Subject: Fan tray with thermometer for 19-inch racks

Hello,

We fit out small equipment rooms, and many of our closed racks develop a hot spot halfway up. We need a one-unit fan tray that lifts the warm air towards the vented roof, with a thermometer on its front. We would take 3,000 a year. Staff switch the fans by hand, so no automatic control is wanted.

It bolts to the front posts only of a standard 19-inch rack (EIA-310: holes on 465.1 x 31.75 mm, 450 mm between the posts, 44.45 mm per unit). It must stay inside its own unit under its own weight. Please keep it within 240 mm front to back, without plugs and cords, and within 3.5 kg. We leave a free unit above and below.

The gear below gives off 600 W. The air should warm by no more than 10 K, or 12 K with one fan dead. No air may blow back into the aisle in front. The rooms are dry, with air up to 50 °C.

Power comes from the supply we already stock: 12 V DC, 2.5 A, current-limited, with a 5.5 x 2.1 mm plug, centre positive. People tug on that cord.

The thermometer should read a spot up to 1.2 m from the tray, from 0 to 80 °C within 2 °C, in Celsius or Fahrenheit, and be legible from 2.5 m.

A 12 mm test finger must not reach a blade. Fitters lean on the top just behind the front, so 100 N there must not bend it for good. We want to replace a worn fan on the bench with hand tools.

Our aim is a build cost of 60 euros without the supply, with little spent on tooling.

Regards,
Purchasing, rack systems

**Design reasoning**

**What the brief comes down to**

- Air: 600 W at a 10 K rise needs 600 / (1.2 × 1005 × 10) = 0.050 m³/s, or 50 l/s. At 12 K it needs 41 l/s. Air at 50 °C is thinner, 1.09 kg/m³, and needs 55 and 46 l/s.
- Height: a 43.5 mm panel in a 44.45 mm unit leaves 0.475 mm above and below. That is all the sag allowed.
- Support: everything overhangs from two ears.

**Moving the air**

1. *Three 120 mm fans lie flat in one row and blow upward.* A fourth would need 480 mm between posts 450 apart. A second row would fill the 240 mm depth before there is a panel. I expect about 29 l/s per fan through the grilles. With two fans and one dead, 29 l/s would warm by 17 K, so three it is.

2. *The fans are 25 mm thick.* Under the cover they leave 12.5 mm above the floor for air to spread. A 38 mm fan with 2 mm and 1.5 mm sheets takes 41.5 mm, which leaves 2 mm at most.

3. *The fans hang from the cover.* Their screws pull the frames flat against it, which closes the outlet without a gasket, but for a small notch for the leads. Fans on the floor would put the gap on the pressure side, and blown air could turn back through slots that the frames don't cover.

4. *The openings are narrow but many.*
   - The floor has 99 slots of 38 x 8, about 287 cm².
   - Each top grille has six rings of 7 mm slots between eight spokes, and is about 74% open over its 115 mm circle.
   - The blades start about 6 mm under the cover.
   - The front panel has no vents, so nothing blows through it into the aisle.

**Holding 3 kg by its front edge**

5. *The floor and front panel are one 2 mm steel sheet with one bend.* A separate panel would put a screwed joint where the bending is greatest. The floor is 443 wide, 3.5 mm clear of each post.

6. *The cover works as part of the beam.* If the floor carried the rest as dead weight, it would sag F·L³/(8·E·I) = 29 × 207³ / (8 × 210,000 × 295) = 0.5 mm. That is already too much, and it is before the slots, which leave only 101 mm of the width across a row. A 3 mm chassis would add 0.63 kg and bring the tray to 3.6 kg. Instead, the 1.5 mm cover has walls and flanges that close the floor into a box, and two lugs tie its side walls to the back of the panel.

7. *The lugs sit high.* Their studs are 32 mm above the underside. The tray's 29 N at mid-depth gives about 3.0 N·m. Over a lever of 31 mm that is about 100 N, or 50 N per stud, while the bend takes the push.

8. *The front of the top is stiffened against a hand.* An 8 mm lip runs behind the panel. Two 40 mm legs reach down from it and stop about 0.6 mm above the floor's bend, where they land when someone leans on the top.

**Getting the cover on**

9. *The lugs have tall slots.* The floor's studs stand 8 mm proud. The cover therefore goes forward over the panel's studs while raised 9 mm, then drops. Its floor holes are 6 mm for M4, so the lug nuts can draw it up to the panel before the others are tightened.

**Thermometer and switches**

10. *Three red LED digits, 14 mm high.* At one two-hundredth of the distance, 2.5 m needs 12.5 mm. A dark red lens hides the unlit segments.

11. *One set of screws holds the display.* The case enters from the front, and its bosses pass through the panel and 5 mm spacers. They end 0.6 mm short of the board, so four screws clamp board, spacers, panel and bezel together. The boss rows are off centre, so the board can't go on upside down.

12. *Two snap-in rockers flank the display.* The left one switches the fans alone, the right one is for °C or °F. If the left one cut the whole supply, the thermometer would go dark with the fans, and staff need to see it before they switch them on. The meter is therefore fed from that rocker's live tab, through its own pin on the board.

**Keeping leads out of the blades**

13. *The fans sit at 128 mm pitch.* This leaves 8 mm gaps for 7 mm wide cable clips. The DC inlet and the probe's bush are in line with these gaps. Nine clips hold the leads, with about 35 mm spare after the last one: enough to plug in with the cover's front lifted, too little to reach a fan.

14. *The supply's cord is tied to a bridge lanced from the rear wall.* A tug then doesn't reach the plug. With this tie alone, 50 N downward could still bend the tray for good. The cord is therefore tied to the rack's frame first, with about 100 mm of slack from there to the bridge. At 20 g/m, 0.3 m of cord between the ties weighs 6 g, so the tray carries 0.06 N. The frame's tie, a releasable 4.8 x 300, is to be packed with the tray; it isn't in the model's parts list yet.

15. *Each fan has its own socket on the board's switched 12 V rail.* One can stall or be changed without the others.

**Making 3,000 a year**

- Chassis and cover: DC01 steel, turret-punched, bent and powder-coated black. Standard punches and one small shaped punch per grille ring avoid press tools for large sheets. Floor webs are 4 mm, two thicknesses. 
- Display case: injection-moulded ABS V0, the only mould. It combines bezel, rim and bosses, and has 1° of draft on all walls but the two beside the lens.
- Lens: laser-cut from 2 mm red acrylic, so it needs no second mould.
- Meter board: FR4 with regulator, controller, thermistor input and display. Its circuit is not worked out here.
- Bought: fans, rockers, inlet, probe, bush, display, spacers, clips, cord ties, studs, nuts, lock washer and screws.

**Order of assembly**

1. Press four studs into the floor, weld two to the back of the panel, then coat.
2. Fit the display case, lens and rockers from the front.
3. Add the spacers and the board from behind, and drive its screws.
4. Fit the inlet, bush and clips to the cover, and strap in the feed and probe lead.
5. Screw the three fans under the cover and strap in their leads.
6. Plug in the harness with the cover's front lifted.
7. Slide the lugs over their studs and drop the cover. Tighten the lug nuts, then the four on the floor.
8. At installation, tie the cord to the rack's frame, then, with about 100 mm of slack, to the bridge.

**Check against the brief**

| Target | Verdict |
|---|---|
| Rack fit | Met: panel 480 x 43.5, slots on 465.1 x 31.75, 443 wide behind the ears |
| Stays in its unit | To be tested: estimated sag 0.3 to 0.4 mm, 0.475 allowed |
| Depth 240 mm | Met: 212.4, from rocker tip to floor edge |
| Mass 3.5 kg | Met: 2.98 |
| 10 K rise | To be tested: estimated 87 l/s, under 6 K, or 6.3 K in air at 50 °C |
| 12 K, one fan dead | To be tested: estimated 53 l/s, about 9.4 K, or 10.3 K in air at 50 °C |
| No air to the front | Met at the tray: unvented panel. Open for the rack: the free units above and below need blanking panels, which aren't part of the tray. The buyer must say whether they will be fitted |
| Air up to 50 °C | To be tested, fans and electronics above all |
| 12 V, 2.5 A supply | To be tested at start-up; running it draws 3 × 0.45 + 0.04 = 1.4 A |
| Cord tugged | To be tested: 50 N on the rear edge can bend the tray for good, so the tie to the rack's frame takes the tug and leaves the tray 0.06 N of slack cord. Both ties must prove that they hold the cord |
| Probe reach 1.2 m | Met: 1.83 m lead, about 0.25 m of it inside |
| 0 to 80 °C within 2 °C | To be tested |
| °C or °F, fans switched by hand | Fans: met, by a rocker that leaves the thermometer's feed on. °C or °F: to be tested with the board's circuit |
| Legible at 2.5 m | To be tested: 14 mm digits |
| 12 mm finger | Met: slots 7 mm wide on top and 8 mm below. The finger's tapered tip enters them by about 6 and 8 mm; the blades are at least 7.5 and 15 mm behind the outer faces |
| 100 N behind the front | To be tested: estimated 85 MPa, working limit 110 |
| Fan change | Met: six nuts, the harness's plugs, four screws and the fan's straps |
| 60 euros | Not costed: a priced parts list is due before release. Served by standard punching, one mould, a cut lens and common fans |

**Weak spots**

- The tray is no shelf. An estimated 50 N on the rear edge gives 230 MPa at the bend reliefs, which can leave a permanent bend. Either the sheet at the reliefs is stiffened, or the buyer must agree to keep loads off that edge.
- The 2 mm grille webs reach an estimated 180 MPa under a 30 N fingertip. That is above the working limit of 110, so they must grow to about 3.3 mm. Wider webs would cost open area, so the air flow has to be worked out again.
- No flap closes a stopped fan, so some air leaks back through it. If the test with one fan dead shows more than 12 K, flaps must be added.
- The probe's plug is inside, so replacing it means opening the tray.

design.py (build123d, millimetres) builds the pieces and their assembly, and ends with product, the parts list, where each made piece names the folder of its shop programs. Its other words: bodies: what moves as one, the first standing still; joins: how the copies of a body hold; joints: a tree, each at 0 in the pose drawn; holds_by: the pair that keeps a setting, or hand, or load; stops: copies that meet at the end of a range; cables: drawn only; order: each copy with the way it comes from, and how far; show: about six seconds of the product at work; stands: false if it is held, hung or bolted down; mounted: what a wall, door or bench holds; in_place: wound, tied or threaded where it sits; yearly: how many are made in a year; spec: the ratings, loads, sizes and flows of such a product; tools: tool points with their payload.

FILE: design.py
"""1U rack fan tray: three 120 mm fans that blow upward, and a thermometer in the front panel."""
from math import cos, radians, sin, sqrt, tan

from build123d import *


# Chassis: floor and front panel in one sheet
CHASSIS_T, CHASSIS_R = 2, 1.5  # sheet and inside radius
PANEL_W, PANEL_H, PANEL_CORNER = 480, 43.5, 3
PANEL_MID = PANEL_H / 2
RACK_X, RACK_Z, RACK_SLOT = 465.1, 31.75, (10.5, 7.5)  # EIA-310 rack, 19 in, 1U
FLOOR_W, FLOOR_D, FLOOR_CORNER = 443, 207, 8
RELIEF_W, RELIEF_H = 2, 4.5  # bend relief under each ear
WINDOW, BOSS_PASS = (43, 24), 6  # for the rim and the bosses of the display case
ROCKER_X, ROCKER_CUT = 61.5, (20, 13.2)  # a 21 x 15 snap-in rocker takes 19.8 x 12.9 in a panel of 2 to 3; the rest is for the coat
STUD_D, STUD_L, STUD_X, STUD_REAR = 4, 10, 209.5, 167
STUD_FRONT = 22
STUDS = [(side * STUD_X, y) for y in (STUD_FRONT, STUD_REAR) for side in (-1, 1)]
WELD_STUD_X, WELD_STUD_Z, WELD_STUD_L = 207.5, 32, 8  # on the back of the panel, so that its face stays unmarked
VENT, VENT_PITCH, VENT_COUNT = (38, 8), (42, 12), (9, 11)  # intake slots in the floor, with webs of two thicknesses

# Cover: a hat section with a flanged rear wall, a front lip and two lugs
COVER_T, COVER_R = 1.5, 1.2  # sheet and inside radius
COVER_W, COVER_TOP, COVER_REAR, FLANGE_W, FLANGE_CORNER = 398, 41, 196, 16, 4
COVER_FRONT, CORNER_GAP = CHASSIS_T + 0.5, 0.3
SIDE_START, SIDE_END = COVER_FRONT + COVER_R + COVER_T, COVER_REAR - COVER_T - CORNER_GAP
LIP_W, LIP_H = 386, 8  # stiffens the top behind the panel
LEG_X, LEG_W, LEG_END = 100, 40, CHASSIS_T + 1  # the lip's legs land on the floor's bend under a hand
STUD_PASS = 6  # leaves the cover free to draw up to the panel
LUG_END, LUG_LOW, LUG_HIGH = 221, 7, 38  # the lugs tie the side walls to the panel, so that the whole box carries the overhang
LUG_SLOT_W, LUG_DROP = 5.5, 9  # the lugs go over their studs first, then the cover drops onto those of the floor
LUG_SLOT, LUG_SLOT_Z = (LUG_DROP + LUG_SLOT_W, LUG_SLOT_W), WELD_STUD_Z - LUG_DROP / 2
PORT_X, PORT_Z = 64, 22  # DC inlet and probe bush, in line with the gaps between the fans
JACK_HOLE = 8.4  # for the M8 neck of a 5.5 x 2.1 jack
BUSH_HOLE, BUSH_FLATS, BUSH_PLAY = 9.5, 8.4, 0.3  # the double-D hole of a strain relief bush; half the play is for the coat
BRIDGE, BRIDGE_X = (20, 4, 3.5), -PORT_X - 30  # a tie through this bridge takes the pull of the adapter's cord off its plug
WASHER_T = 0.8  # locks the jack's nut

# Grilles of the cover
RINGS, RING_FIRST, RING_PITCH, SPOKES, WEB, GRILLE_EYE, SLOT_CORNER = 6, 5.5, 9, 8, 2, 6, 0.6

# Fans: standard 120 mm frame, holes on a 105 square; ribbed corners take the screws over their whole length
FAN, FAN_PITCH, FAN_Y, FAN_SQUARE, FAN_HOLE = 120, 128, 118.5, 105, 4.3
HUB_D, LABEL_D, SEAT_DEPTH, STRUTS, STRUT_DEPTH, STRUT_OFF, STRUT_ANGLE = 56, 44, 1, 4, 2.5, 20, 52
FAN_H, FAN_FLANGE, THROAT_D, STATOR_D, STATOR_DEPTH, SHAFT_D = 25, 4, 116, 38, 19, 3
BLADES, ROTOR_DEPTH, ROTOR_H = 7, 6, 18
FAN_TOP = COVER_TOP - COVER_T
FANS = [(i * FAN_PITCH, FAN_Y) for i in (-1, 0, 1)]
FAN_SCREWS = [(x + i * FAN_SQUARE / 2, y + j * FAN_SQUARE / 2) for x, y in FANS for j in (-1, 1) for i in (-1, 1)]
SCREW_D, SCREW_L, SCREW_HOLE, SINK_D = 5, 12, 5.6, 6.8

# Display case and lens; z points out of the panel
BEZEL, PLATE_T, RAIL_W, RAIL_ROUND, LENS_T = (78, 35), 2, 3, 1.5, 2
LENS = (BEZEL[0], BEZEL[1] - 2 * RAIL_W - 0.6)
APERTURE, CASE_CORNER, CASE_PLAY, ROOT_ROUND, DRAFT = (39.4, 20.4), 0.8, 0.4, 0.3, 1
BOSS_X, BOSS_ROWS, BOSS_D, BOSS_HOLE = 34, (5, -10.5), 4.6, 1.8  # beside the sockets; off centre, so that the board goes on one way
BOSSES = [(side * BOSS_X, y) for y in BOSS_ROWS for side in (-1, 1)]
SPACER_D, SPACER_BORE, SPACER_L = 10, 5.3, 5
BOARD_Y = CHASSIS_T + SPACER_L
BOSS_L = BOARD_Y - 0.6  # short of the board, so that its screws clamp the panel between bezel and spacers

# LED display: three digits of 0.56 in
DISPLAY, DIGIT_PITCH, DIGIT_W, DIGIT_H, SEGMENT_W, SLANT = (37.6, 19, 8), 12.7, 7.4, 12.8, 1.3, 8
READING = ("", "abc", "bc")  # the segments that are lit

# Meter board, seen from behind
BOARD, BOARD_T, BOARD_CORNER, BOARD_HOLE = (96, 32), 1.6, 2, 2.6
BOARD_HOLES = [(-x, y) for x, y in BOSSES]
# Each socket: the place of its pin 1, and the step to pin 2. The three power pins stay clear of the display on the board's other side
SOCKETS = {"power": ((29.96, -2.75), (-3.96, 0)), "fan 1": ((42.5, -10.25), (0, 2.5)), "fan 2": ((42.5, -1.25), (0, 2.5)),
           "fan 3": ((42.5, 7.75), (0, 2.5)), "probe": ((-42.5, 6), (0, 2)), "units": ((-42.5, -9), (0, 2))}

# Rockers; z points out of the panel
ROCKER_FACE, ROCKER_BODY = (21, 15, 2), (19, 12.7, 11)
CAP_R, CAP_W, CAP_TOP, CAP_DIP, CAP_SKIRT, CAP_TILT = 7.4, 10, 4, 0.8, 1.5, 14
TAB, TAB_PITCH = (0.8, 4.8, 6), 7  # 4.8 mm quick-connect tabs

# Strap clips under the cover hold every lead taut and off the blades: three along each gap between the fans, three across the front
CLIP_BASE, CLIP_LOOP, STRAP = (16, 7, 1), (5, 4), (3.6, 0.9)
CLIP_ROWS, CLIPS_ACROSS = (145, 95, 32), (-165, -95, -5)
CLIP_FRONT, CLIP_Z = CLIP_ROWS[-1], FAN_TOP - CLIP_BASE[2] - CLIP_LOOP[1] / 2
SLACK_Y, SLACK_Z = 38, 10  # where the spare length of the leads hangs
WIRE_D, WIRE_PITCH, FEED_D, CORD_D = 1.4, 1.6, 1.8, 3.5  # 24 AWG leads, 20 AWG feed, the adapter's cord

PROBE_D, PROBE_L, PROBE_AT, LEAD_D = 5, 25, (0, 212), 3

ON_FLOOR = (Align.CENTER, Align.CENTER, Align.MIN)
HANGING = (Align.CENTER, Align.CENTER, Align.MAX)


def grille_slot(ring):
    """One opening of a ring, between two spokes, centred on +x."""
    inner = RING_FIRST + ring * RING_PITCH
    half = 180 / SPOKES
    apex, reach = WEB / 2 / sin(radians(half)), FAN
    with BuildSketch() as slot:
        Circle(inner + RING_PITCH - WEB)
        Circle(inner, mode=Mode.SUBTRACT)
        spread = reach * tan(radians(half))
        Polygon((apex, 0), (apex + reach, -spread), (apex + reach, spread), align=None, mode=Mode.INTERSECT)
        fillet([v for v in slot.vertices() if abs(v.Y) > 0.1], SLOT_CORNER)
    return slot.sketch


def make_chassis():
    bend = CHASSIS_R + CHASSIS_T
    with BuildPart() as chassis:
        with BuildSketch() as floor:
            with Locations((0, bend)):
                Rectangle(FLOOR_W, FLOOR_D - bend, align=(Align.CENTER, Align.MIN))
            fillet(floor.vertices().group_by(Axis.Y)[-1], FLOOR_CORNER)
            with Locations((0, FAN_Y)), GridLocations(*VENT_PITCH, *VENT_COUNT):
                SlotOverall(*VENT, mode=Mode.SUBTRACT)
            with Locations(*STUDS):
                Circle(STUD_D / 2, mode=Mode.SUBTRACT)
        extrude(amount=CHASSIS_T)
        with BuildSketch(Plane.YZ):
            with Locations((bend, bend)):
                Circle(bend)
                Circle(CHASSIS_R, mode=Mode.SUBTRACT)
            Rectangle(bend, bend, align=Align.MIN, mode=Mode.INTERSECT)
        extrude(amount=FLOOR_W / 2, both=True)
        with BuildSketch(Plane.XZ):
            with Locations((0, PANEL_MID)):
                RectangleRounded(PANEL_W, PANEL_H, PANEL_CORNER)
                Rectangle(*WINDOW, mode=Mode.SUBTRACT)
                with Locations(*BOSSES):
                    Circle(BOSS_PASS / 2, mode=Mode.SUBTRACT)
                with GridLocations(RACK_X, RACK_Z, 2, 2):
                    SlotOverall(*RACK_SLOT, mode=Mode.SUBTRACT)
                with GridLocations(2 * ROCKER_X, 0, 2, 1):
                    Rectangle(*ROCKER_CUT, mode=Mode.SUBTRACT)
            Rectangle(FLOOR_W + 2 * RELIEF_W, 2 * bend, mode=Mode.SUBTRACT)
            with GridLocations(FLOOR_W + RELIEF_W, 0, 2, 1):
                SlotOverall(2 * RELIEF_H, RELIEF_W, rotation=90, mode=Mode.SUBTRACT)
        extrude(amount=-CHASSIS_T)
    return chassis.part


def grille():
    slots = [grille_slot(ring) for ring in range(RINGS)]
    with BuildSketch() as openings:
        Circle(GRILLE_EYE / 2)
        with PolarLocations(0, SPOKES, 180 / SPOKES):
            add(slots)
    return openings.sketch


def cover_section(start, wall, edge):
    """Top, wall and foot flange of the cover; wall is the wall's outer face."""
    top, mid, foot = COVER_TOP - COVER_T / 2, wall - COVER_T / 2, CHASSIS_T + COVER_T / 2
    with BuildSketch() as section:
        with BuildLine():
            FilletPolyline((start, top), (mid, top), (mid, foot), (edge, foot), radius=COVER_R + COVER_T / 2)
        trace(line_width=COVER_T)
    return section.sketch


def cover_lug():
    """The front end of the right wall, bent outward to lie on the back of the panel."""
    wall, face = COVER_W / 2 - COVER_T / 2, CHASSIS_T + COVER_T / 2
    with BuildPart() as lug:
        with BuildSketch(Plane.XY.offset(LUG_LOW)):
            with BuildLine():
                FilletPolyline((wall, SIDE_START), (wall, face), (LUG_END, face), radius=COVER_R + COVER_T / 2)
            trace(line_width=COVER_T)
        extrude(amount=LUG_HIGH - LUG_LOW)
        fillet(lug.edges().filter_by(Axis.Y).group_by(Axis.X)[-1], FLANGE_CORNER)
        with BuildSketch(Plane.XZ):
            with Locations((WELD_STUD_X, LUG_SLOT_Z)):
                SlotOverall(*LUG_SLOT, rotation=90)
        extrude(amount=-SIDE_START, mode=Mode.SUBTRACT)
    return lug.part


def make_cover():
    bend, half = COVER_R + COVER_T, COVER_W / 2
    side, rear = cover_section(0, half, half + FLANGE_W), cover_section(COVER_REAR - 2 * bend, COVER_REAR, FLOOR_D)
    openings, lug = grille(), cover_lug()
    with BuildPart() as cover:
        with BuildSketch(Plane.XZ.offset(-SIDE_START)):
            add(side)
            mirror(about=Plane.YZ)
        extrude(amount=SIDE_START - SIDE_END)
        fillet([e for e in cover.edges().filter_by(Axis.Z) if abs(e.center().X) > half + bend], FLANGE_CORNER)
        add(lug)
        mirror(lug, about=Plane.YZ)
        with Locations((0, COVER_REAR, COVER_TOP)):
            Box(2 * COVER_W, 2 * bend, 2 * bend, mode=Mode.SUBTRACT)
        with BuildPart() as rear_wall:
            with BuildSketch(Plane.YZ):
                add(rear)
            extrude(amount=half, both=True)
            with Locations((-half, COVER_REAR, COVER_TOP), (half, COVER_REAR, COVER_TOP)):
                Box(2 * bend, 4 * bend, 2 * bend, mode=Mode.SUBTRACT)  # open reliefs at the rear corners
            with BuildSketch(Plane.XZ.offset(-COVER_REAR)):
                with Locations((PORT_X, PORT_Z)):
                    Circle(BUSH_HOLE / 2)
                    Rectangle(BUSH_HOLE, BUSH_FLATS, mode=Mode.INTERSECT)
                with Locations((-PORT_X, PORT_Z)):
                    Circle(JACK_HOLE / 2)
                with Locations((BRIDGE_X, PORT_Z)):
                    Rectangle(*BRIDGE[:2])
            extrude(amount=COVER_T, mode=Mode.SUBTRACT)
            with BuildSketch(Plane((BRIDGE_X, COVER_REAR, PORT_Z))):
                span, rise = BRIDGE[0] / 2, BRIDGE[2]
                arch = [(-span, 0), (rise - span, rise), (span - rise, rise), (span, 0)]
                Polygon(*[(x, y - COVER_T) for x, y in arch], *reversed(arch), align=None)
            extrude(amount=BRIDGE[1] / 2, both=True)
        with BuildSketch(Plane.YZ):
            with Locations((SIDE_START, COVER_TOP - bend)):
                Circle(bend)
                Circle(COVER_R, mode=Mode.SUBTRACT)
                Rectangle(bend, bend, align=(Align.MAX, Align.MIN), mode=Mode.INTERSECT)
        extrude(amount=LIP_W / 2, both=True)
        with BuildSketch(Plane.XZ.offset(-COVER_FRONT)):
            with Locations((0, COVER_TOP - bend)):
                Rectangle(LIP_W, LIP_H - bend, align=HANGING[1:])
                with GridLocations(2 * LEG_X, 0, 2, 1):
                    Rectangle(LEG_W, COVER_TOP - bend - LEG_END, align=HANGING[1:])
        extrude(amount=-COVER_T)
        with BuildSketch():
            with Locations(*FANS):
                add(openings)
            with Locations(*STUDS):
                Circle(STUD_PASS / 2)
        extrude(amount=COVER_TOP, mode=Mode.SUBTRACT)
        with Locations(*[(x, y, COVER_TOP) for x, y in FAN_SCREWS]):
            CounterSinkHole(SCREW_HOLE / 2, SINK_D / 2, COVER_T, 90)
    return cover.part


def make_display_case():
    rim = (WINDOW[0] - 2 * CASE_PLAY, WINDOW[1] - 2 * CASE_PLAY)
    with BuildPart() as case:
        with BuildSketch():
            Rectangle(*BEZEL)
        extrude(amount=PLATE_T + LENS_T, taper=DRAFT)
        fillet(case.edges().filter_by(Axis.X).group_by(Axis.Z)[-1], RAIL_ROUND)
        with BuildSketch(Plane.YZ):  # the bed of the lens, between two rails
            with Locations((0, PLATE_T)):
                RectangleRounded(BEZEL[1] - 2 * RAIL_W, 2 * LENS_T, ROOT_ROUND, align=ON_FLOOR[1:])
        extrude(amount=BEZEL[0], both=True, mode=Mode.SUBTRACT)
        with BuildSketch():
            RectangleRounded(*rim, CASE_CORNER + (rim[0] - APERTURE[0]) / 2)
        extrude(amount=-CHASSIS_T, taper=DRAFT)
        with BuildSketch():
            with Locations(*BOSSES):
                Circle(BOSS_D / 2)
        extrude(amount=-BOSS_L, taper=DRAFT)
        back = case.faces().filter_by(Plane.XY).filter_by_position(Axis.Z, 0, 0)[0]
        fillet([edge for root in back.inner_wires() for edge in root.edges()], ROOT_ROUND)
        with BuildSketch():
            RectangleRounded(*APERTURE, CASE_CORNER)
        extrude(amount=PLATE_T + LENS_T, both=True, taper=-DRAFT, mode=Mode.SUBTRACT)
        with BuildSketch(Plane.XY.offset(-BOSS_L)):
            with Locations(*BOSSES):
                Circle(BOSS_HOLE / 2)
        extrude(amount=BOSS_L, taper=DRAFT, mode=Mode.SUBTRACT)
    return case.part


def make_lens():
    with BuildPart() as lens:
        Box(*LENS, LENS_T, align=ON_FLOOR)
    return lens.part


def make_meter_board():
    with BuildPart() as board:
        with BuildSketch():
            RectangleRounded(*BOARD, BOARD_CORNER)
            with Locations(*BOARD_HOLES):
                Circle(BOARD_HOLE / 2, mode=Mode.SUBTRACT)
        extrude(amount=BOARD_T)
    return board.part


def segments():
    """The lit bars of three slanted seven-segment digits; the lens hides the others."""
    w, h = DIGIT_W / 2, DIGIT_H / 2
    bars = {"a": (0, h), "b": (w, h / 2), "c": (w, -h / 2), "d": (0, -h), "e": (-w, -h / 2), "f": (-w, h / 2), "g": (0, 0)}
    with BuildSketch() as face:
        for place, digit in enumerate(READING, -1):
            for x, y in (bars[bar] for bar in digit):
                with Locations((place * DIGIT_PITCH + x + y * tan(radians(SLANT)), y)):
                    SlotOverall(h - 0.5, SEGMENT_W, rotation=90 - SLANT if x else 0)
    return face.sketch


def make_display():
    bars = segments()
    with BuildPart() as display:
        Box(*DISPLAY, align=ON_FLOOR)
        Box(DISPLAY[0] - 2, DISPLAY[1] - 2, DISPLAY[2] - 1, align=ON_FLOOR, mode=Mode.SUBTRACT)
        with BuildSketch():
            add(bars)
        extrude(amount=DISPLAY[2], mode=Mode.SUBTRACT)
    return display.part


def make_display_leds():  # the LED carrier, with only the lit segments
    bars = segments()
    with BuildPart() as leds:
        Box(DISPLAY[0] - 2, DISPLAY[1] - 2, 1, align=ON_FLOOR)
        with BuildSketch():
            add(bars)
        extrude(amount=DISPLAY[2])
    return leds.part


def make_fan_frame():
    with BuildPart() as frame:
        with BuildSketch(Plane.XY.offset(-FAN_FLANGE), Plane.XY.offset(-FAN_H)):
            RectangleRounded(FAN, FAN, 6)
        extrude(amount=FAN_FLANGE)
        Cylinder(FAN / 2 - 0.5, FAN_H, align=HANGING)
        with GridLocations(FAN_SQUARE, FAN_SQUARE, 2, 2):
            Cylinder(5.5, FAN_H, align=HANGING)
            Hole(FAN_HOLE / 2)
        Hole(THROAT_D / 2)
        with BuildSketch(Plane.XY.offset(-STRUT_DEPTH)):
            with PolarLocations(0, STRUTS, STRUT_ANGLE), Locations((FAN / 4, -STRUT_OFF)):
                Rectangle(FAN / 2, 5)
            Circle(THROAT_D / 2 + 1, mode=Mode.INTERSECT)
        extrude(amount=-2)
        with BuildSketch(Plane.XY.offset(-STRUT_DEPTH)):  # the leads leave through a notch in the rim
            with Locations(Rot(Z=STRUT_ANGLE + 180)), Locations((FAN / 2, -STRUT_OFF)):
                Rectangle(FAN / 3, 4)
        extrude(amount=STRUT_DEPTH, mode=Mode.SUBTRACT)
        with Locations((0, 0, -SEAT_DEPTH)):
            Cylinder(HUB_D / 2, 3.5, align=HANGING)
            Cylinder(STATOR_D / 2, STATOR_DEPTH - SEAT_DEPTH, align=HANGING)
        Hole(SHAFT_D / 2 + 0.03)
    return frame.part


def make_fan_rotor():
    with BuildPart() as blade:
        for radius, chord, pitch in ((HUB_D / 2 - 5, 22, 48), (THROAT_D / 2, 38, 25)):
            with BuildSketch(Plane.YZ.offset(radius)):
                with Locations((0, -ROTOR_DEPTH - ROTOR_H / 2)):
                    Rectangle(chord, 1.4, rotation=pitch)
        loft()
        Cylinder(THROAT_D / 2 - 1.5, FAN_H, align=HANGING, mode=Mode.INTERSECT)
    with BuildPart() as rotor:
        with Locations((0, 0, -ROTOR_DEPTH)):
            Cylinder(HUB_D / 2 - 1, ROTOR_H, align=HANGING)
        with PolarLocations(0, BLADES):
            add(blade.part)
        Cylinder(STATOR_D / 2 + 1, STATOR_DEPTH + 2, align=HANGING, mode=Mode.SUBTRACT)
        with Locations((0, 0, -ROTOR_DEPTH / 2)):
            Cylinder(SHAFT_D / 2, STATOR_DEPTH, align=HANGING)
    return rotor.part


def make_fan_label():
    with BuildPart() as label:
        Cylinder(LABEL_D / 2, 0.2, align=ON_FLOOR)
    return label.part


def cross_recess(across, depth):
    with BuildPart() as recess:
        for angle in (0, 90):
            with BuildSketch(Plane.XZ.rotated((0, 0, angle))):
                Polygon((-across / 2, 0), (-across / 6, -depth), (across / 6, -depth), (across / 2, 0), align=None)
            extrude(amount=across / 9, both=True)
    return recess.part


def make_fan_screw():
    r, head, proud = SCREW_D / 2, SINK_D / 2, 0.2
    recess = cross_recess(4, 2)
    with BuildPart() as screw:
        with BuildSketch(Plane.XZ):
            Polygon((0, proud), (0, -SCREW_L), (r - 0.6, -SCREW_L), (r, 1 - SCREW_L), (r, r - head), (head, 0), (head - 0.3, proud), align=None)
        revolve()
        with Locations((0, 0, proud)):
            add(recess, mode=Mode.SUBTRACT)
    return screw.part


def make_board_screw():
    recess = cross_recess(2.4, 1.2)
    with BuildPart() as screw:
        with BuildSketch(Plane.XZ):
            Polygon((0, 1.8), (0, -8), (0.2, -8), (1.1, -6.2), (1.1, 0), (2.1, 0), (2.1, 1), (1.4, 1.8), align=None)
        revolve()
        with Locations((0, 0, 1.8)):
            add(recess, mode=Mode.SUBTRACT)
    return screw.part


def make_spacer():
    with BuildPart() as spacer:
        Cylinder(SPACER_D / 2, SPACER_L, align=ON_FLOOR)
        Hole(SPACER_BORE / 2)
    return spacer.part


def make_stud(length=STUD_L):
    with BuildPart() as stud:
        Cylinder(STUD_D / 2, length, align=ON_FLOOR)
        chamfer(stud.edges().sort_by(Axis.Z)[-1], 0.45)
    return stud.part


def make_flange_nut():  # teeth under the flange lock it and bond the cover to the chassis; they are drawn smooth
    with BuildPart() as nut:
        with BuildSketch():
            RegularPolygon(3.5, 6, major_radius=False)
        extrude(amount=4.5)
        with BuildSketch(Plane.XZ):
            Polygon((0, 0), (4.75, 0), (4.75, 0.8), (3.4, 1.5), (0, 1.5), align=None)
        revolve()
        Hole(STUD_D / 2)
    return nut.part

def make_rocker_body():
    stop = sqrt(CAP_R**2 - CAP_SKIRT**2) * sin(radians(CAP_TILT)) + CAP_SKIRT * cos(radians(CAP_TILT))
    end, catch = ROCKER_BODY[0] / 2, -CHASSIS_T - 0.3
    with BuildPart() as body:
        Box(*ROCKER_FACE, align=ON_FLOOR)
        fillet(body.edges().filter_by(Axis.Z), 0.8)
        chamfer(body.edges().group_by(Axis.Z)[-1], 0.5)
        Box(*ROCKER_BODY, align=HANGING)
        with BuildSketch(Plane.XZ):  # snap wings; their steps, which take up the play behind the panel, are drawn as one
            Polygon((end, catch), (end, catch - 5), (end + 0.9, catch), align=None)
            mirror(about=Plane.YZ)
        extrude(amount=3, both=True)
        with Locations((0, 0, -stop)):
            Box(2 * CAP_R + 0.4, CAP_W + 0.4, 2 * stop, align=ON_FLOOR, mode=Mode.SUBTRACT)
        Cylinder(1.05, ROCKER_BODY[1], rotation=(90, 0, 0), mode=Mode.SUBTRACT)
        with Locations((0, 0, -ROCKER_BODY[2])), GridLocations(TAB_PITCH, 0, 2, 1):
            Box(*TAB, align=HANGING)
    return body.part

def make_rocker_cap():
    tip, heel = sqrt(CAP_R**2 - CAP_TOP**2), sqrt(CAP_R**2 - CAP_SKIRT**2)
    with BuildPart() as cap:
        with BuildSketch(Plane.XZ):
            with BuildLine():
                ThreePointArc((-tip, CAP_TOP), (0, CAP_TOP - CAP_DIP), (tip, CAP_TOP))
                ThreePointArc((tip, CAP_TOP), (CAP_R, 0), (heel, -CAP_SKIRT))
                Line((heel, -CAP_SKIRT), (-heel, -CAP_SKIRT))
                ThreePointArc((-heel, -CAP_SKIRT), (-CAP_R, 0), (-tip, CAP_TOP))
            make_face()
        extrude(amount=CAP_W / 2, both=True)
        Cylinder(1, ROCKER_BODY[1] - 0.4, rotation=(90, 0, 0))
    return cap.part


def make_dc_jack():  # takes the 5.5 x 2.1 centre-positive plug of a 12 V 2.5 A current-limited adapter, which is packed apart
    with BuildPart() as jack:
        Cylinder(5, 2, align=ON_FLOOR)
        Cylinder(4, 8, align=HANGING)
        Cylinder(3.25, 9, align=HANGING)
        with Locations((0, 0, 2)):
            Hole(2.85, 9)
        with Locations((0, 0, 1)):
            Cylinder(1, 9, align=HANGING)
        with Locations((0, 0, -9)), GridLocations(0, 4, 1, 2):
            Box(2.5, 0.5, 4, align=HANGING)
    return jack.part


def make_jack_washer():  # drawn without its teeth
    with BuildPart() as washer:
        Cylinder(7.5, WASHER_T, align=ON_FLOOR)
        Hole(4.2)
    return washer.part


def make_jack_nut():
    with BuildPart() as nut:
        with BuildSketch():
            RegularPolygon(6.5, 6, major_radius=False)
        extrude(amount=4)
        Hole(4)
    return nut.part


def make_probe_bush():  # two halves close on the lead and snap into the rear wall; they are drawn as one
    neck, bore, catch = (BUSH_HOLE - BUSH_PLAY) / 2, LEAD_D / 2 - 0.2, -COVER_T - 0.3
    with BuildPart() as bush:
        with BuildSketch(Plane.XZ):
            Polygon((0, 0), (0, -6), (neck - 0.6, -6), (neck + 0.6, catch), (neck, catch), (neck, 0), align=None)
        revolve()
        Box(2 * BUSH_HOLE, BUSH_FLATS - BUSH_PLAY, 6, align=HANGING, mode=Mode.INTERSECT)
        Cone(6, 5.5, 3, align=ON_FLOOR)
        Hole(bore)
    return bush.part


def strap(width, height):
    """A strap that is drawn shut round a bundle along x, with its ratchet underneath."""
    with BuildPart() as loop:
        with BuildSketch(Plane.YZ):
            RectangleRounded(width + 2 * STRAP[1], height + 2 * STRAP[1], 0.5 + STRAP[1])
            RectangleRounded(width, height, 0.5, mode=Mode.SUBTRACT)
        extrude(amount=STRAP[0] / 2, both=True)
        with Locations((0, 0, -height / 2 - STRAP[1] / 2)):
            Box(STRAP[0] + 2, 4, 3.5, align=HANGING)
    return loop.part


def make_cable_clip():  # the strap opens to take a lead with its plug on
    loop = strap(*CLIP_LOOP)
    with BuildPart() as clip:
        Box(*CLIP_BASE, align=HANGING)
        with Locations((0, 0, CLIP_Z - FAN_TOP)):
            add(loop)
    return clip.part


def make_cord_tie():  # round the bridge and the cord
    return strap(COVER_T + CORD_D, BRIDGE[1] + 0.8)


def make_probe():
    with BuildPart() as probe:
        Cylinder(PROBE_D / 2, PROBE_L, align=ON_FLOOR)
        fillet(probe.edges().sort_by(Axis.Z)[-1], 2)
    return probe.part


PANEL = Pos(0, 0, PANEL_MID) * Rot(90, 0, 0)
BEHIND = Plane((0, BOARD_Y, PANEL_MID), x_dir=(-1, 0, 0), z_dir=(0, 1, 0)).location
JACK_AT, BUSH_AT = (Pos(x, COVER_REAR, PORT_Z) * Rot(-90, 0, 0) for x in (-PORT_X, PORT_X))
ROCKERS = [PANEL * Pos(x, 0) for x in (-ROCKER_X, ROCKER_X)]
FAN_SEATS = [Pos(x, y, FAN_TOP) for x, y in FANS]
WELD_STUDS = [Pos(side * WELD_STUD_X, CHASSIS_T, WELD_STUD_Z) * Rot(X=-90) for side in (-1, 1)]
NUTS = [*[Pos(x, y, CHASSIS_T + COVER_T) for x, y in STUDS], *[place * Pos(Z=COVER_T) for place in WELD_STUDS]]
CLIPS = [*[Pos(x, y, FAN_TOP) * Rot(Z=90) for x in (-PORT_X, PORT_X) for y in CLIP_ROWS], *[Pos(x, CLIP_FRONT, FAN_TOP) for x in CLIPS_ACROSS]]

if __name__ == "__main__":
    frame, rotor, label, fan_screw = make_fan_frame(), make_fan_rotor(), make_fan_label(), make_fan_screw()
    stud, nut, board_screw, cable_clip = make_stud(), make_flange_nut(), make_board_screw(), make_cable_clip()
    rocker, cap, spacer, weld_stud = make_rocker_body(), make_rocker_cap(), make_spacer(), make_stud(WELD_STUD_L)
    assembly = Compound(children=[
        Location() * make_chassis(),  # Chassis-1
        Location() * make_cover(),  # Cover-1
        *[Pos(x, y) * stud for x, y in STUDS],  # Stud
        *[place * weld_stud for place in WELD_STUDS],  # Weld stud
        *[place * nut for place in NUTS],  # Flange nut
        *[seat * frame for seat in FAN_SEATS],  # Fan frame
        *[seat * rotor for seat in FAN_SEATS],  # Fan rotor
        *[seat * Pos(Z=-SEAT_DEPTH) * label for seat in FAN_SEATS],  # Fan label
        *[Pos(x, y, COVER_TOP) * fan_screw for x, y in FAN_SCREWS],  # Fan screw
        *[place * cable_clip for place in CLIPS],  # Cable clip
        PANEL * make_display_case(),  # Display case-1
        PANEL * Pos(Z=PLATE_T) * make_lens(),  # Lens-1
        *[PANEL * Pos(x, y, -BOARD_Y) * spacer for x, y in BOSSES],  # Spacer
        BEHIND * make_meter_board(),  # Meter board-1
        PANEL * Pos(Z=-BOARD_Y) * make_display(),  # Display-1
        PANEL * Pos(Z=-BOARD_Y) * make_display_leds(),  # Display LEDs-1
        *[BEHIND * Pos(x, y, BOARD_T) * board_screw for x, y in BOARD_HOLES],  # Board screw
        *[place * rocker for place in ROCKERS],  # Rocker switch
        *[place * Rot(Y=-CAP_TILT) * cap for place in ROCKERS],  # Rocker cap
        JACK_AT * make_dc_jack(),  # DC jack-1
        JACK_AT * Pos(Z=-COVER_T) * Rot(X=180) * make_jack_washer(),  # Jack washer-1
        JACK_AT * Pos(Z=-COVER_T - WASHER_T) * Rot(X=180) * make_jack_nut(),  # Jack nut-1
        Pos(BRIDGE_X, COVER_REAR + BRIDGE[2] + (CORD_D - COVER_T) / 2, PORT_Z) * make_cord_tie(),  # Cord tie-1
        BUSH_AT * make_probe_bush(),  # Probe bush-1
        Pos(*PROBE_AT, PROBE_D / 2) * Rot(Y=-90) * make_probe(),  # Probe-1
    ])


def copies(name, count):
    return [f"{name}-{n}" for n in range(1, count + 1)]


BACK, FRONT, UP, DOWN, LEFT, RIGHT = (0, 1, 0), (0, -1, 0), (0, 0, 1), (0, 0, -1), (-1, 0, 0), (1, 0, 0)


def wire(colour, *through, d=WIRE_D):
    return {"d": d, "finish": f"{colour} plastic", "through": [["tray", list(at), list(way)] for at, way in through]}


def pin(socket, number):
    """The last stretch of a wire, into a socket of the board."""
    (x, y), (dx, dy) = SOCKETS[socket]
    at = [(BEHIND * Pos(x + (number - 1) * dx, y + (number - 1) * dy, BOARD_T + z)).position for z in (14, 0)]
    return [(p, FRONT) for p in at]


def tab(rocker, side):
    return (ROCKERS[rocker] * Pos(side * TAB_PITCH / 2, 0, -ROCKER_BODY[2] - TAB[2])).position


def down_gap(x, z):
    """Forward through the three clips of a gap."""
    return [((x, y, z), FRONT) for y in CLIP_ROWS]


def slack(x, way, apart=0):
    return (x, SLACK_Y + apart, SLACK_Z), way


def fan_lead(fan, number):
    """Along a strut, out through the rim, forward beside the frame and through its clips."""
    apart = WIRE_PITCH * (number - 1.5)
    strut = FAN_SEATS[fan] * Rot(Z=STRUT_ANGLE + 180) * Pos(0, apart - STRUT_OFF, WIRE_PITCH / 2 - STRUT_DEPTH)
    out = (-cos(radians(STRUT_ANGLE)), -sin(radians(STRUT_ANGLE)), 0)
    hub, rim = ((strut * Pos(along, 0)).position for along in (20, 72))
    x, z = FANS[fan][0] - FAN_PITCH / 2 + WIRE_PITCH, CLIP_Z - apart
    across, gap = [(clip, CLIP_FRONT, z) for clip in CLIPS_ACROSS], down_gap(x, z)[-1]
    run = ([(across[0], RIGHT), (across[1], RIGHT), slack(apart - 90, BACK, 4)],
           [gap, slack(-PORT_X, RIGHT, apart - 4)],
           [gap, ((x - 20, CLIP_FRONT - 8, z), LEFT), (across[2], LEFT), slack(-PORT_X / 2, LEFT, apart + 4)])[fan]
    return wire(("red", "black")[number - 1], (hub, out), (rim, out), ((x, FAN_Y - FAN / 2, z), FRONT), *run, *pin(f"fan {fan + 1}", number))


plus, minus = ((JACK_AT * Pos(0, y, -13)).position for y in (-2, 2))
bush = BUSH_AT.position
# Past its last clip each lead has about 35 to spare: enough to plug it in with the cover's front lifted, too little to reach a fan.
# The plugs and quick-connects on the wires' ends aren't drawn
HARNESS = [
    # Jack to power rocker to the board's fan rail, the meter's own feed from the rocker's live tab, and the return.
    # Both leads on the live tab share one quick-connect
    wire("red", (plus, FRONT), *down_gap(-PORT_X - 1, CLIP_Z + 1), slack(-PORT_X - 10, BACK, -6), (tab(0, -1), FRONT), d=FEED_D),
    wire("red", (tab(0, 1), BACK), (tab(0, 1) + (14, 16, -3), RIGHT), *pin("power", 1), d=FEED_D),
    wire("red", (tab(0, -1) + (0, 0, FEED_D), BACK), (tab(0, -1) + (31, 6, 4), RIGHT), *pin("power", 3)),
    wire("black", (minus, FRONT), *down_gap(-PORT_X - 1, CLIP_Z - 1), slack(40 - PORT_X, RIGHT, 10), *pin("power", 2), d=FEED_D),
    *[fan_lead(fan, number) for fan in range(3) for number in (1, 2)],
    # The unit rocker pulls an input of the controller to ground
    *[wire("white", (tab(1, side), BACK), (tab(1, side) + (-8, 13 + side, -3), LEFT), *pin("units", number)) for side, number in ((1, 1), (-1, 2))],
    # The probe's two-core lead is 1.83 m long and drawn short
    wire("black", ((*PROBE_AT, PROBE_D / 2), RIGHT), ((PORT_X - 20, PROBE_AT[1], PROBE_D / 2), RIGHT), (bush + (0, 6, 0), FRONT),
         (bush - (0, 12, 0), FRONT), *down_gap(PORT_X - 1, CLIP_Z), slack(PORT_X - 12, LEFT), *pin("probe", 1.5), d=LEAD_D),
]

FAN_UNIT = "fan 120 x 25 12 V 5.4 W 108 CFM 70 Pa"
ROCKER_UNIT = "rocker switch 21 x 15, snap-in, on-off, 6 A"
DISPLAY_UNIT = "LED display, 3 digits 0.56 in, red, common cathode, 0.1 W"

product = {
    "name": "1U rack fan tray with temperature display",
    "yearly": 3000,
    "pieces": {
        "Chassis": {"folder": "chassis", "material": "steel DC01", "finish": "black paint"},
        "Cover": {"folder": "cover", "material": "steel DC01", "finish": "black paint"},
        "Display case": {"folder": "display_case", "material": "ABS V0", "finish": "black plastic"},
        "Lens": {"folder": "lens", "material": "acrylic", "finish": "dark red clear"},
        "Meter board": {"folder": "meter_board", "material": "FR4", "finish": "green plastic"},
        "Display": {"bought": DISPLAY_UNIT, "material": "PC", "finish": "black plastic", "grams": 4},
        "Display LEDs": {"bought": DISPLAY_UNIT, "material": "PC", "finish": "#ff2a2a plastic", "grams": 2},
        "Fan frame": {"bought": FAN_UNIT, "material": "PBT-GF30 V0", "finish": "black plastic", "grams": 110},
        "Fan rotor": {"bought": FAN_UNIT, "material": "PBT-GF30 V0", "finish": "black plastic", "grams": 50},
        "Fan label": {"bought": "self-adhesive hub label 44", "material": "PET", "finish": "white plastic", "grams": 0.3},
        "Fan screw": {"bought": "thread-forming fan screw 5 x 12, countersunk", "material": "steel", "finish": "blackened steel",
                      "threads": [{"male": True, "d": SCREW_D, "pitch": -1.8, "from": [0, 0, -COVER_T], "to": [0, 0, -SCREW_L]}]},
        "Cable clip": {"bought": "self-adhesive cable clip 16 x 7 with releasable ratchet strap", "material": "PA6", "finish": "black plastic", "grams": 0.4},
        "Cord tie": {"bought": "releasable cable tie 3.6 x 100", "material": "PA6", "finish": "black plastic", "grams": 0.5},
        "Board screw": {"bought": "TAPPING 2.2x8"},
        "Spacer": {"bought": "nylon spacer 5.3 x 10 x 5", "material": "PA6", "finish": "white plastic", "grams": 0.3},
        "Stud": {"bought": "STUD M4x10"},
        "Weld stud": {"bought": "capacitor-discharge weld stud M4 x 8, non-flanged", "material": "steel", "finish": "copper",
                      "threads": [{"male": True, "d": STUD_D, "pitch": 0.7, "from": [0, 0, 1], "to": [0, 0, WELD_STUD_L]}]},
        "Flange nut": {"bought": "serrated flange nut M4", "material": "steel", "finish": "zinc steel",
                       "threads": [{"male": False, "d": STUD_D, "pitch": 0.7, "from": [0, 0, 0], "to": [0, 0, 4.5]}]},
        "Rocker switch": {"bought": ROCKER_UNIT, "material": "PA6", "finish": "black plastic", "grams": 3},
        "Rocker cap": {"bought": ROCKER_UNIT, "material": "PA6", "finish": "black plastic", "grams": 1},
        "DC jack": {"bought": "JACK 5.5x2.1"},
        "Jack washer": {"bought": "toothed lock washer DIN 6797 J 8.4", "material": "spring steel", "finish": "zinc steel", "grams": 0.6},
        "Jack nut": {"bought": "ISO4035 M8x1"},
        "Probe bush": {"bought": "snap-in strain relief bush for a 3 mm lead, double-D hole 9.5 x 8.4", "material": "PA6", "finish": "black plastic", "grams": 0.5},
        "Probe": {"bought": "NTC temperature probe 10k 1% B3950, -50 to 150 C, sleeve 5 x 25, PTFE lead 1.83 m", "material": "stainless steel 304", "finish": "stainless steel", "grams": 3},
    },
    "bodies": {"tray": ["Chassis-1"], **{f"rotor {n}": [f"Fan rotor-{n}"] for n in (1, 2, 3)},
               "power cap": ["Rocker cap-1"], "units cap": ["Rocker cap-2"]},
    "joins": [
        *[[stud, "Chassis-1", "press"] for stud in copies("Stud", 4)],  # self-clinching: a ribbed flush head locks into the sheet
        *[[stud, "Chassis-1", "weld"] for stud in copies("Weld stud", 2)],  # shot on with a stud gun, in a jig
        *[[f"Fan label-{n}", f"Fan frame-{n}", "glue"] for n in (1, 2, 3)],  # the fan comes with its label on
        *[[clip, "Cover-1", "glue"] for clip in copies("Cable clip", len(CLIPS))],
        *[[switch, "Chassis-1", "snap"] for switch in copies("Rocker switch", 2)],
        ["Lens-1", "Display case-1", "glue"],  # by an adhesive film round the aperture
        ["Display-1", "Meter board-1", "solder"], ["Probe bush-1", "Cover-1", "snap"], ["Cord tie-1", "Cover-1", "tie"],
    ],
    "joints": [
        *[{"name": f"fan {n}", "type": "hinge", "on": "tray", "moves": f"rotor {n}", "at": [x, y, FAN_TOP - FAN_H / 2], "axis": DOWN}
          for n, (x, y) in enumerate(FANS, 1)],
        # A spring inside each bought rocker throws its cap over centre and holds it there
        *[{"name": name, "type": "hinge", "on": "tray", "moves": f"{name} cap", "at": ROCKERS[n - 1].position, "axis": UP,
           "range": [0, 2 * CAP_TILT], "holds_by": [f"Rocker cap-{n}", f"Rocker switch-{n}"]} for n, name in enumerate(("power", "units"), 1)],
    ],
    "stops": [{"joint": name, "at": at, "between": [f"Rocker cap-{n}", f"Rocker switch-{n}"]}
              for n, name in enumerate(("power", "units"), 1) for at in (0, 2 * CAP_TILT)],
    "cables": HARNESS,
    "order": [
        {"put": ["Chassis-1"]},
        {"put": copies("Stud", 4), "from": DOWN, "travel": 15},  # clinched into bare sheet, and capped for the coat
        {"put": copies("Weld stud", 2), "from": BACK, "travel": 210},
        {"put": ["Display case-1"], "from": FRONT, "travel": 15},
        {"put": ["Lens-1"], "from": FRONT, "travel": 10},
        *[{"put": [f"Rocker switch-{n}", f"Rocker cap-{n}"], "from": FRONT, "travel": 25} for n in (1, 2)],
        {"group": "meter", "steps": [{"put": ["Meter board-1"]}, {"put": ["Display-1", "Display LEDs-1"], "from": FRONT, "travel": 10}]},
        {"put": copies("Spacer", 4), "from": BACK, "travel": 210},
        {"put": ["@meter"], "from": BACK, "travel": 220},
        {"put": copies("Board screw", 4), "from": BACK, "travel": 210},
        {"group": "top", "steps": [
            {"put": ["Cover-1"]},
            {"put": ["DC jack-1", "Probe bush-1"], "from": BACK, "travel": 25},
            *[{"put": [copy], "path": [[0, -15, 0], [0, 0, -30]]} for copy in ("Jack washer-1", "Jack nut-1")],
            {"put": copies("Cable clip", len(CLIPS)), "from": DOWN, "travel": 45},  # feed and probe lead are strapped in before the fans go on
            *[step for n in (1, 2, 3) for step in (
                {"group": f"fan {n}", "steps": [{"put": [f"Fan frame-{n}", f"Fan rotor-{n}"]}, {"put": [f"Fan label-{n}"], "from": UP, "travel": 5}]},
                {"put": [f"@fan {n}"], "from": DOWN, "travel": 45})],
            {"put": copies("Fan screw", 12), "from": UP, "travel": 15}]},
        {"put": ["@top"], "path": [[0, 0, LUG_DROP], [0, WELD_STUD_L + 1, 0], [0, 0, 45]]},  # the harness is plugged in first
        {"put": ["Flange nut-5", "Flange nut-6"], "from": BACK, "travel": 210},  # these are tightened first, and draw the lugs up to the panel
        {"put": copies("Flange nut", 4), "from": UP, "travel": 45},
        {"put": ["Cord tie-1"], "in_place": "tied"},
        {"put": ["Probe-1"], "from": BACK, "travel": 20},  # its lead goes in earlier, with the bush
    ],
    "show": [
        {"light": True, "seconds": 0.3},  # the thermometer is on before the fans
        {"move": {"power": 2 * CAP_TILT}, "seconds": 0.5},
        {"move": {"power": 0}, "seconds": 0.5},
        *[{"move": {**{f"fan {n}": angle for n in (1, 2, 3)}, "units": units}, "seconds": seconds, "steady": True}
          for angle, units, seconds in ((720, 0, 2), (828, 2 * CAP_TILT, 0.3), (972, 2 * CAP_TILT, 0.4), (1080, 0, 0.3), (1800, 0, 2))],
    ],
    "stands": False, "mounted": ["Chassis-1"],
    "spec": {
        "size": [PANEL_W, 214.6, PANEL_H], "grams": 2980,
        "volts": 12, "watts": 17, "rpm": 3100,
        "mates": [["Chassis-1", "rack 19 1U"], ["Cover-1", "fan 120 seat"]],
        "swap": {"pull": FRONT, "grip": "Chassis-1", "tools": True},
        "air": {"in": DOWN, "watts": 600, "rise": 10},  # the rack's heat; it rises under 6 K with three fans, and about 9 K with one stopped and air leaking back through it
    },
}
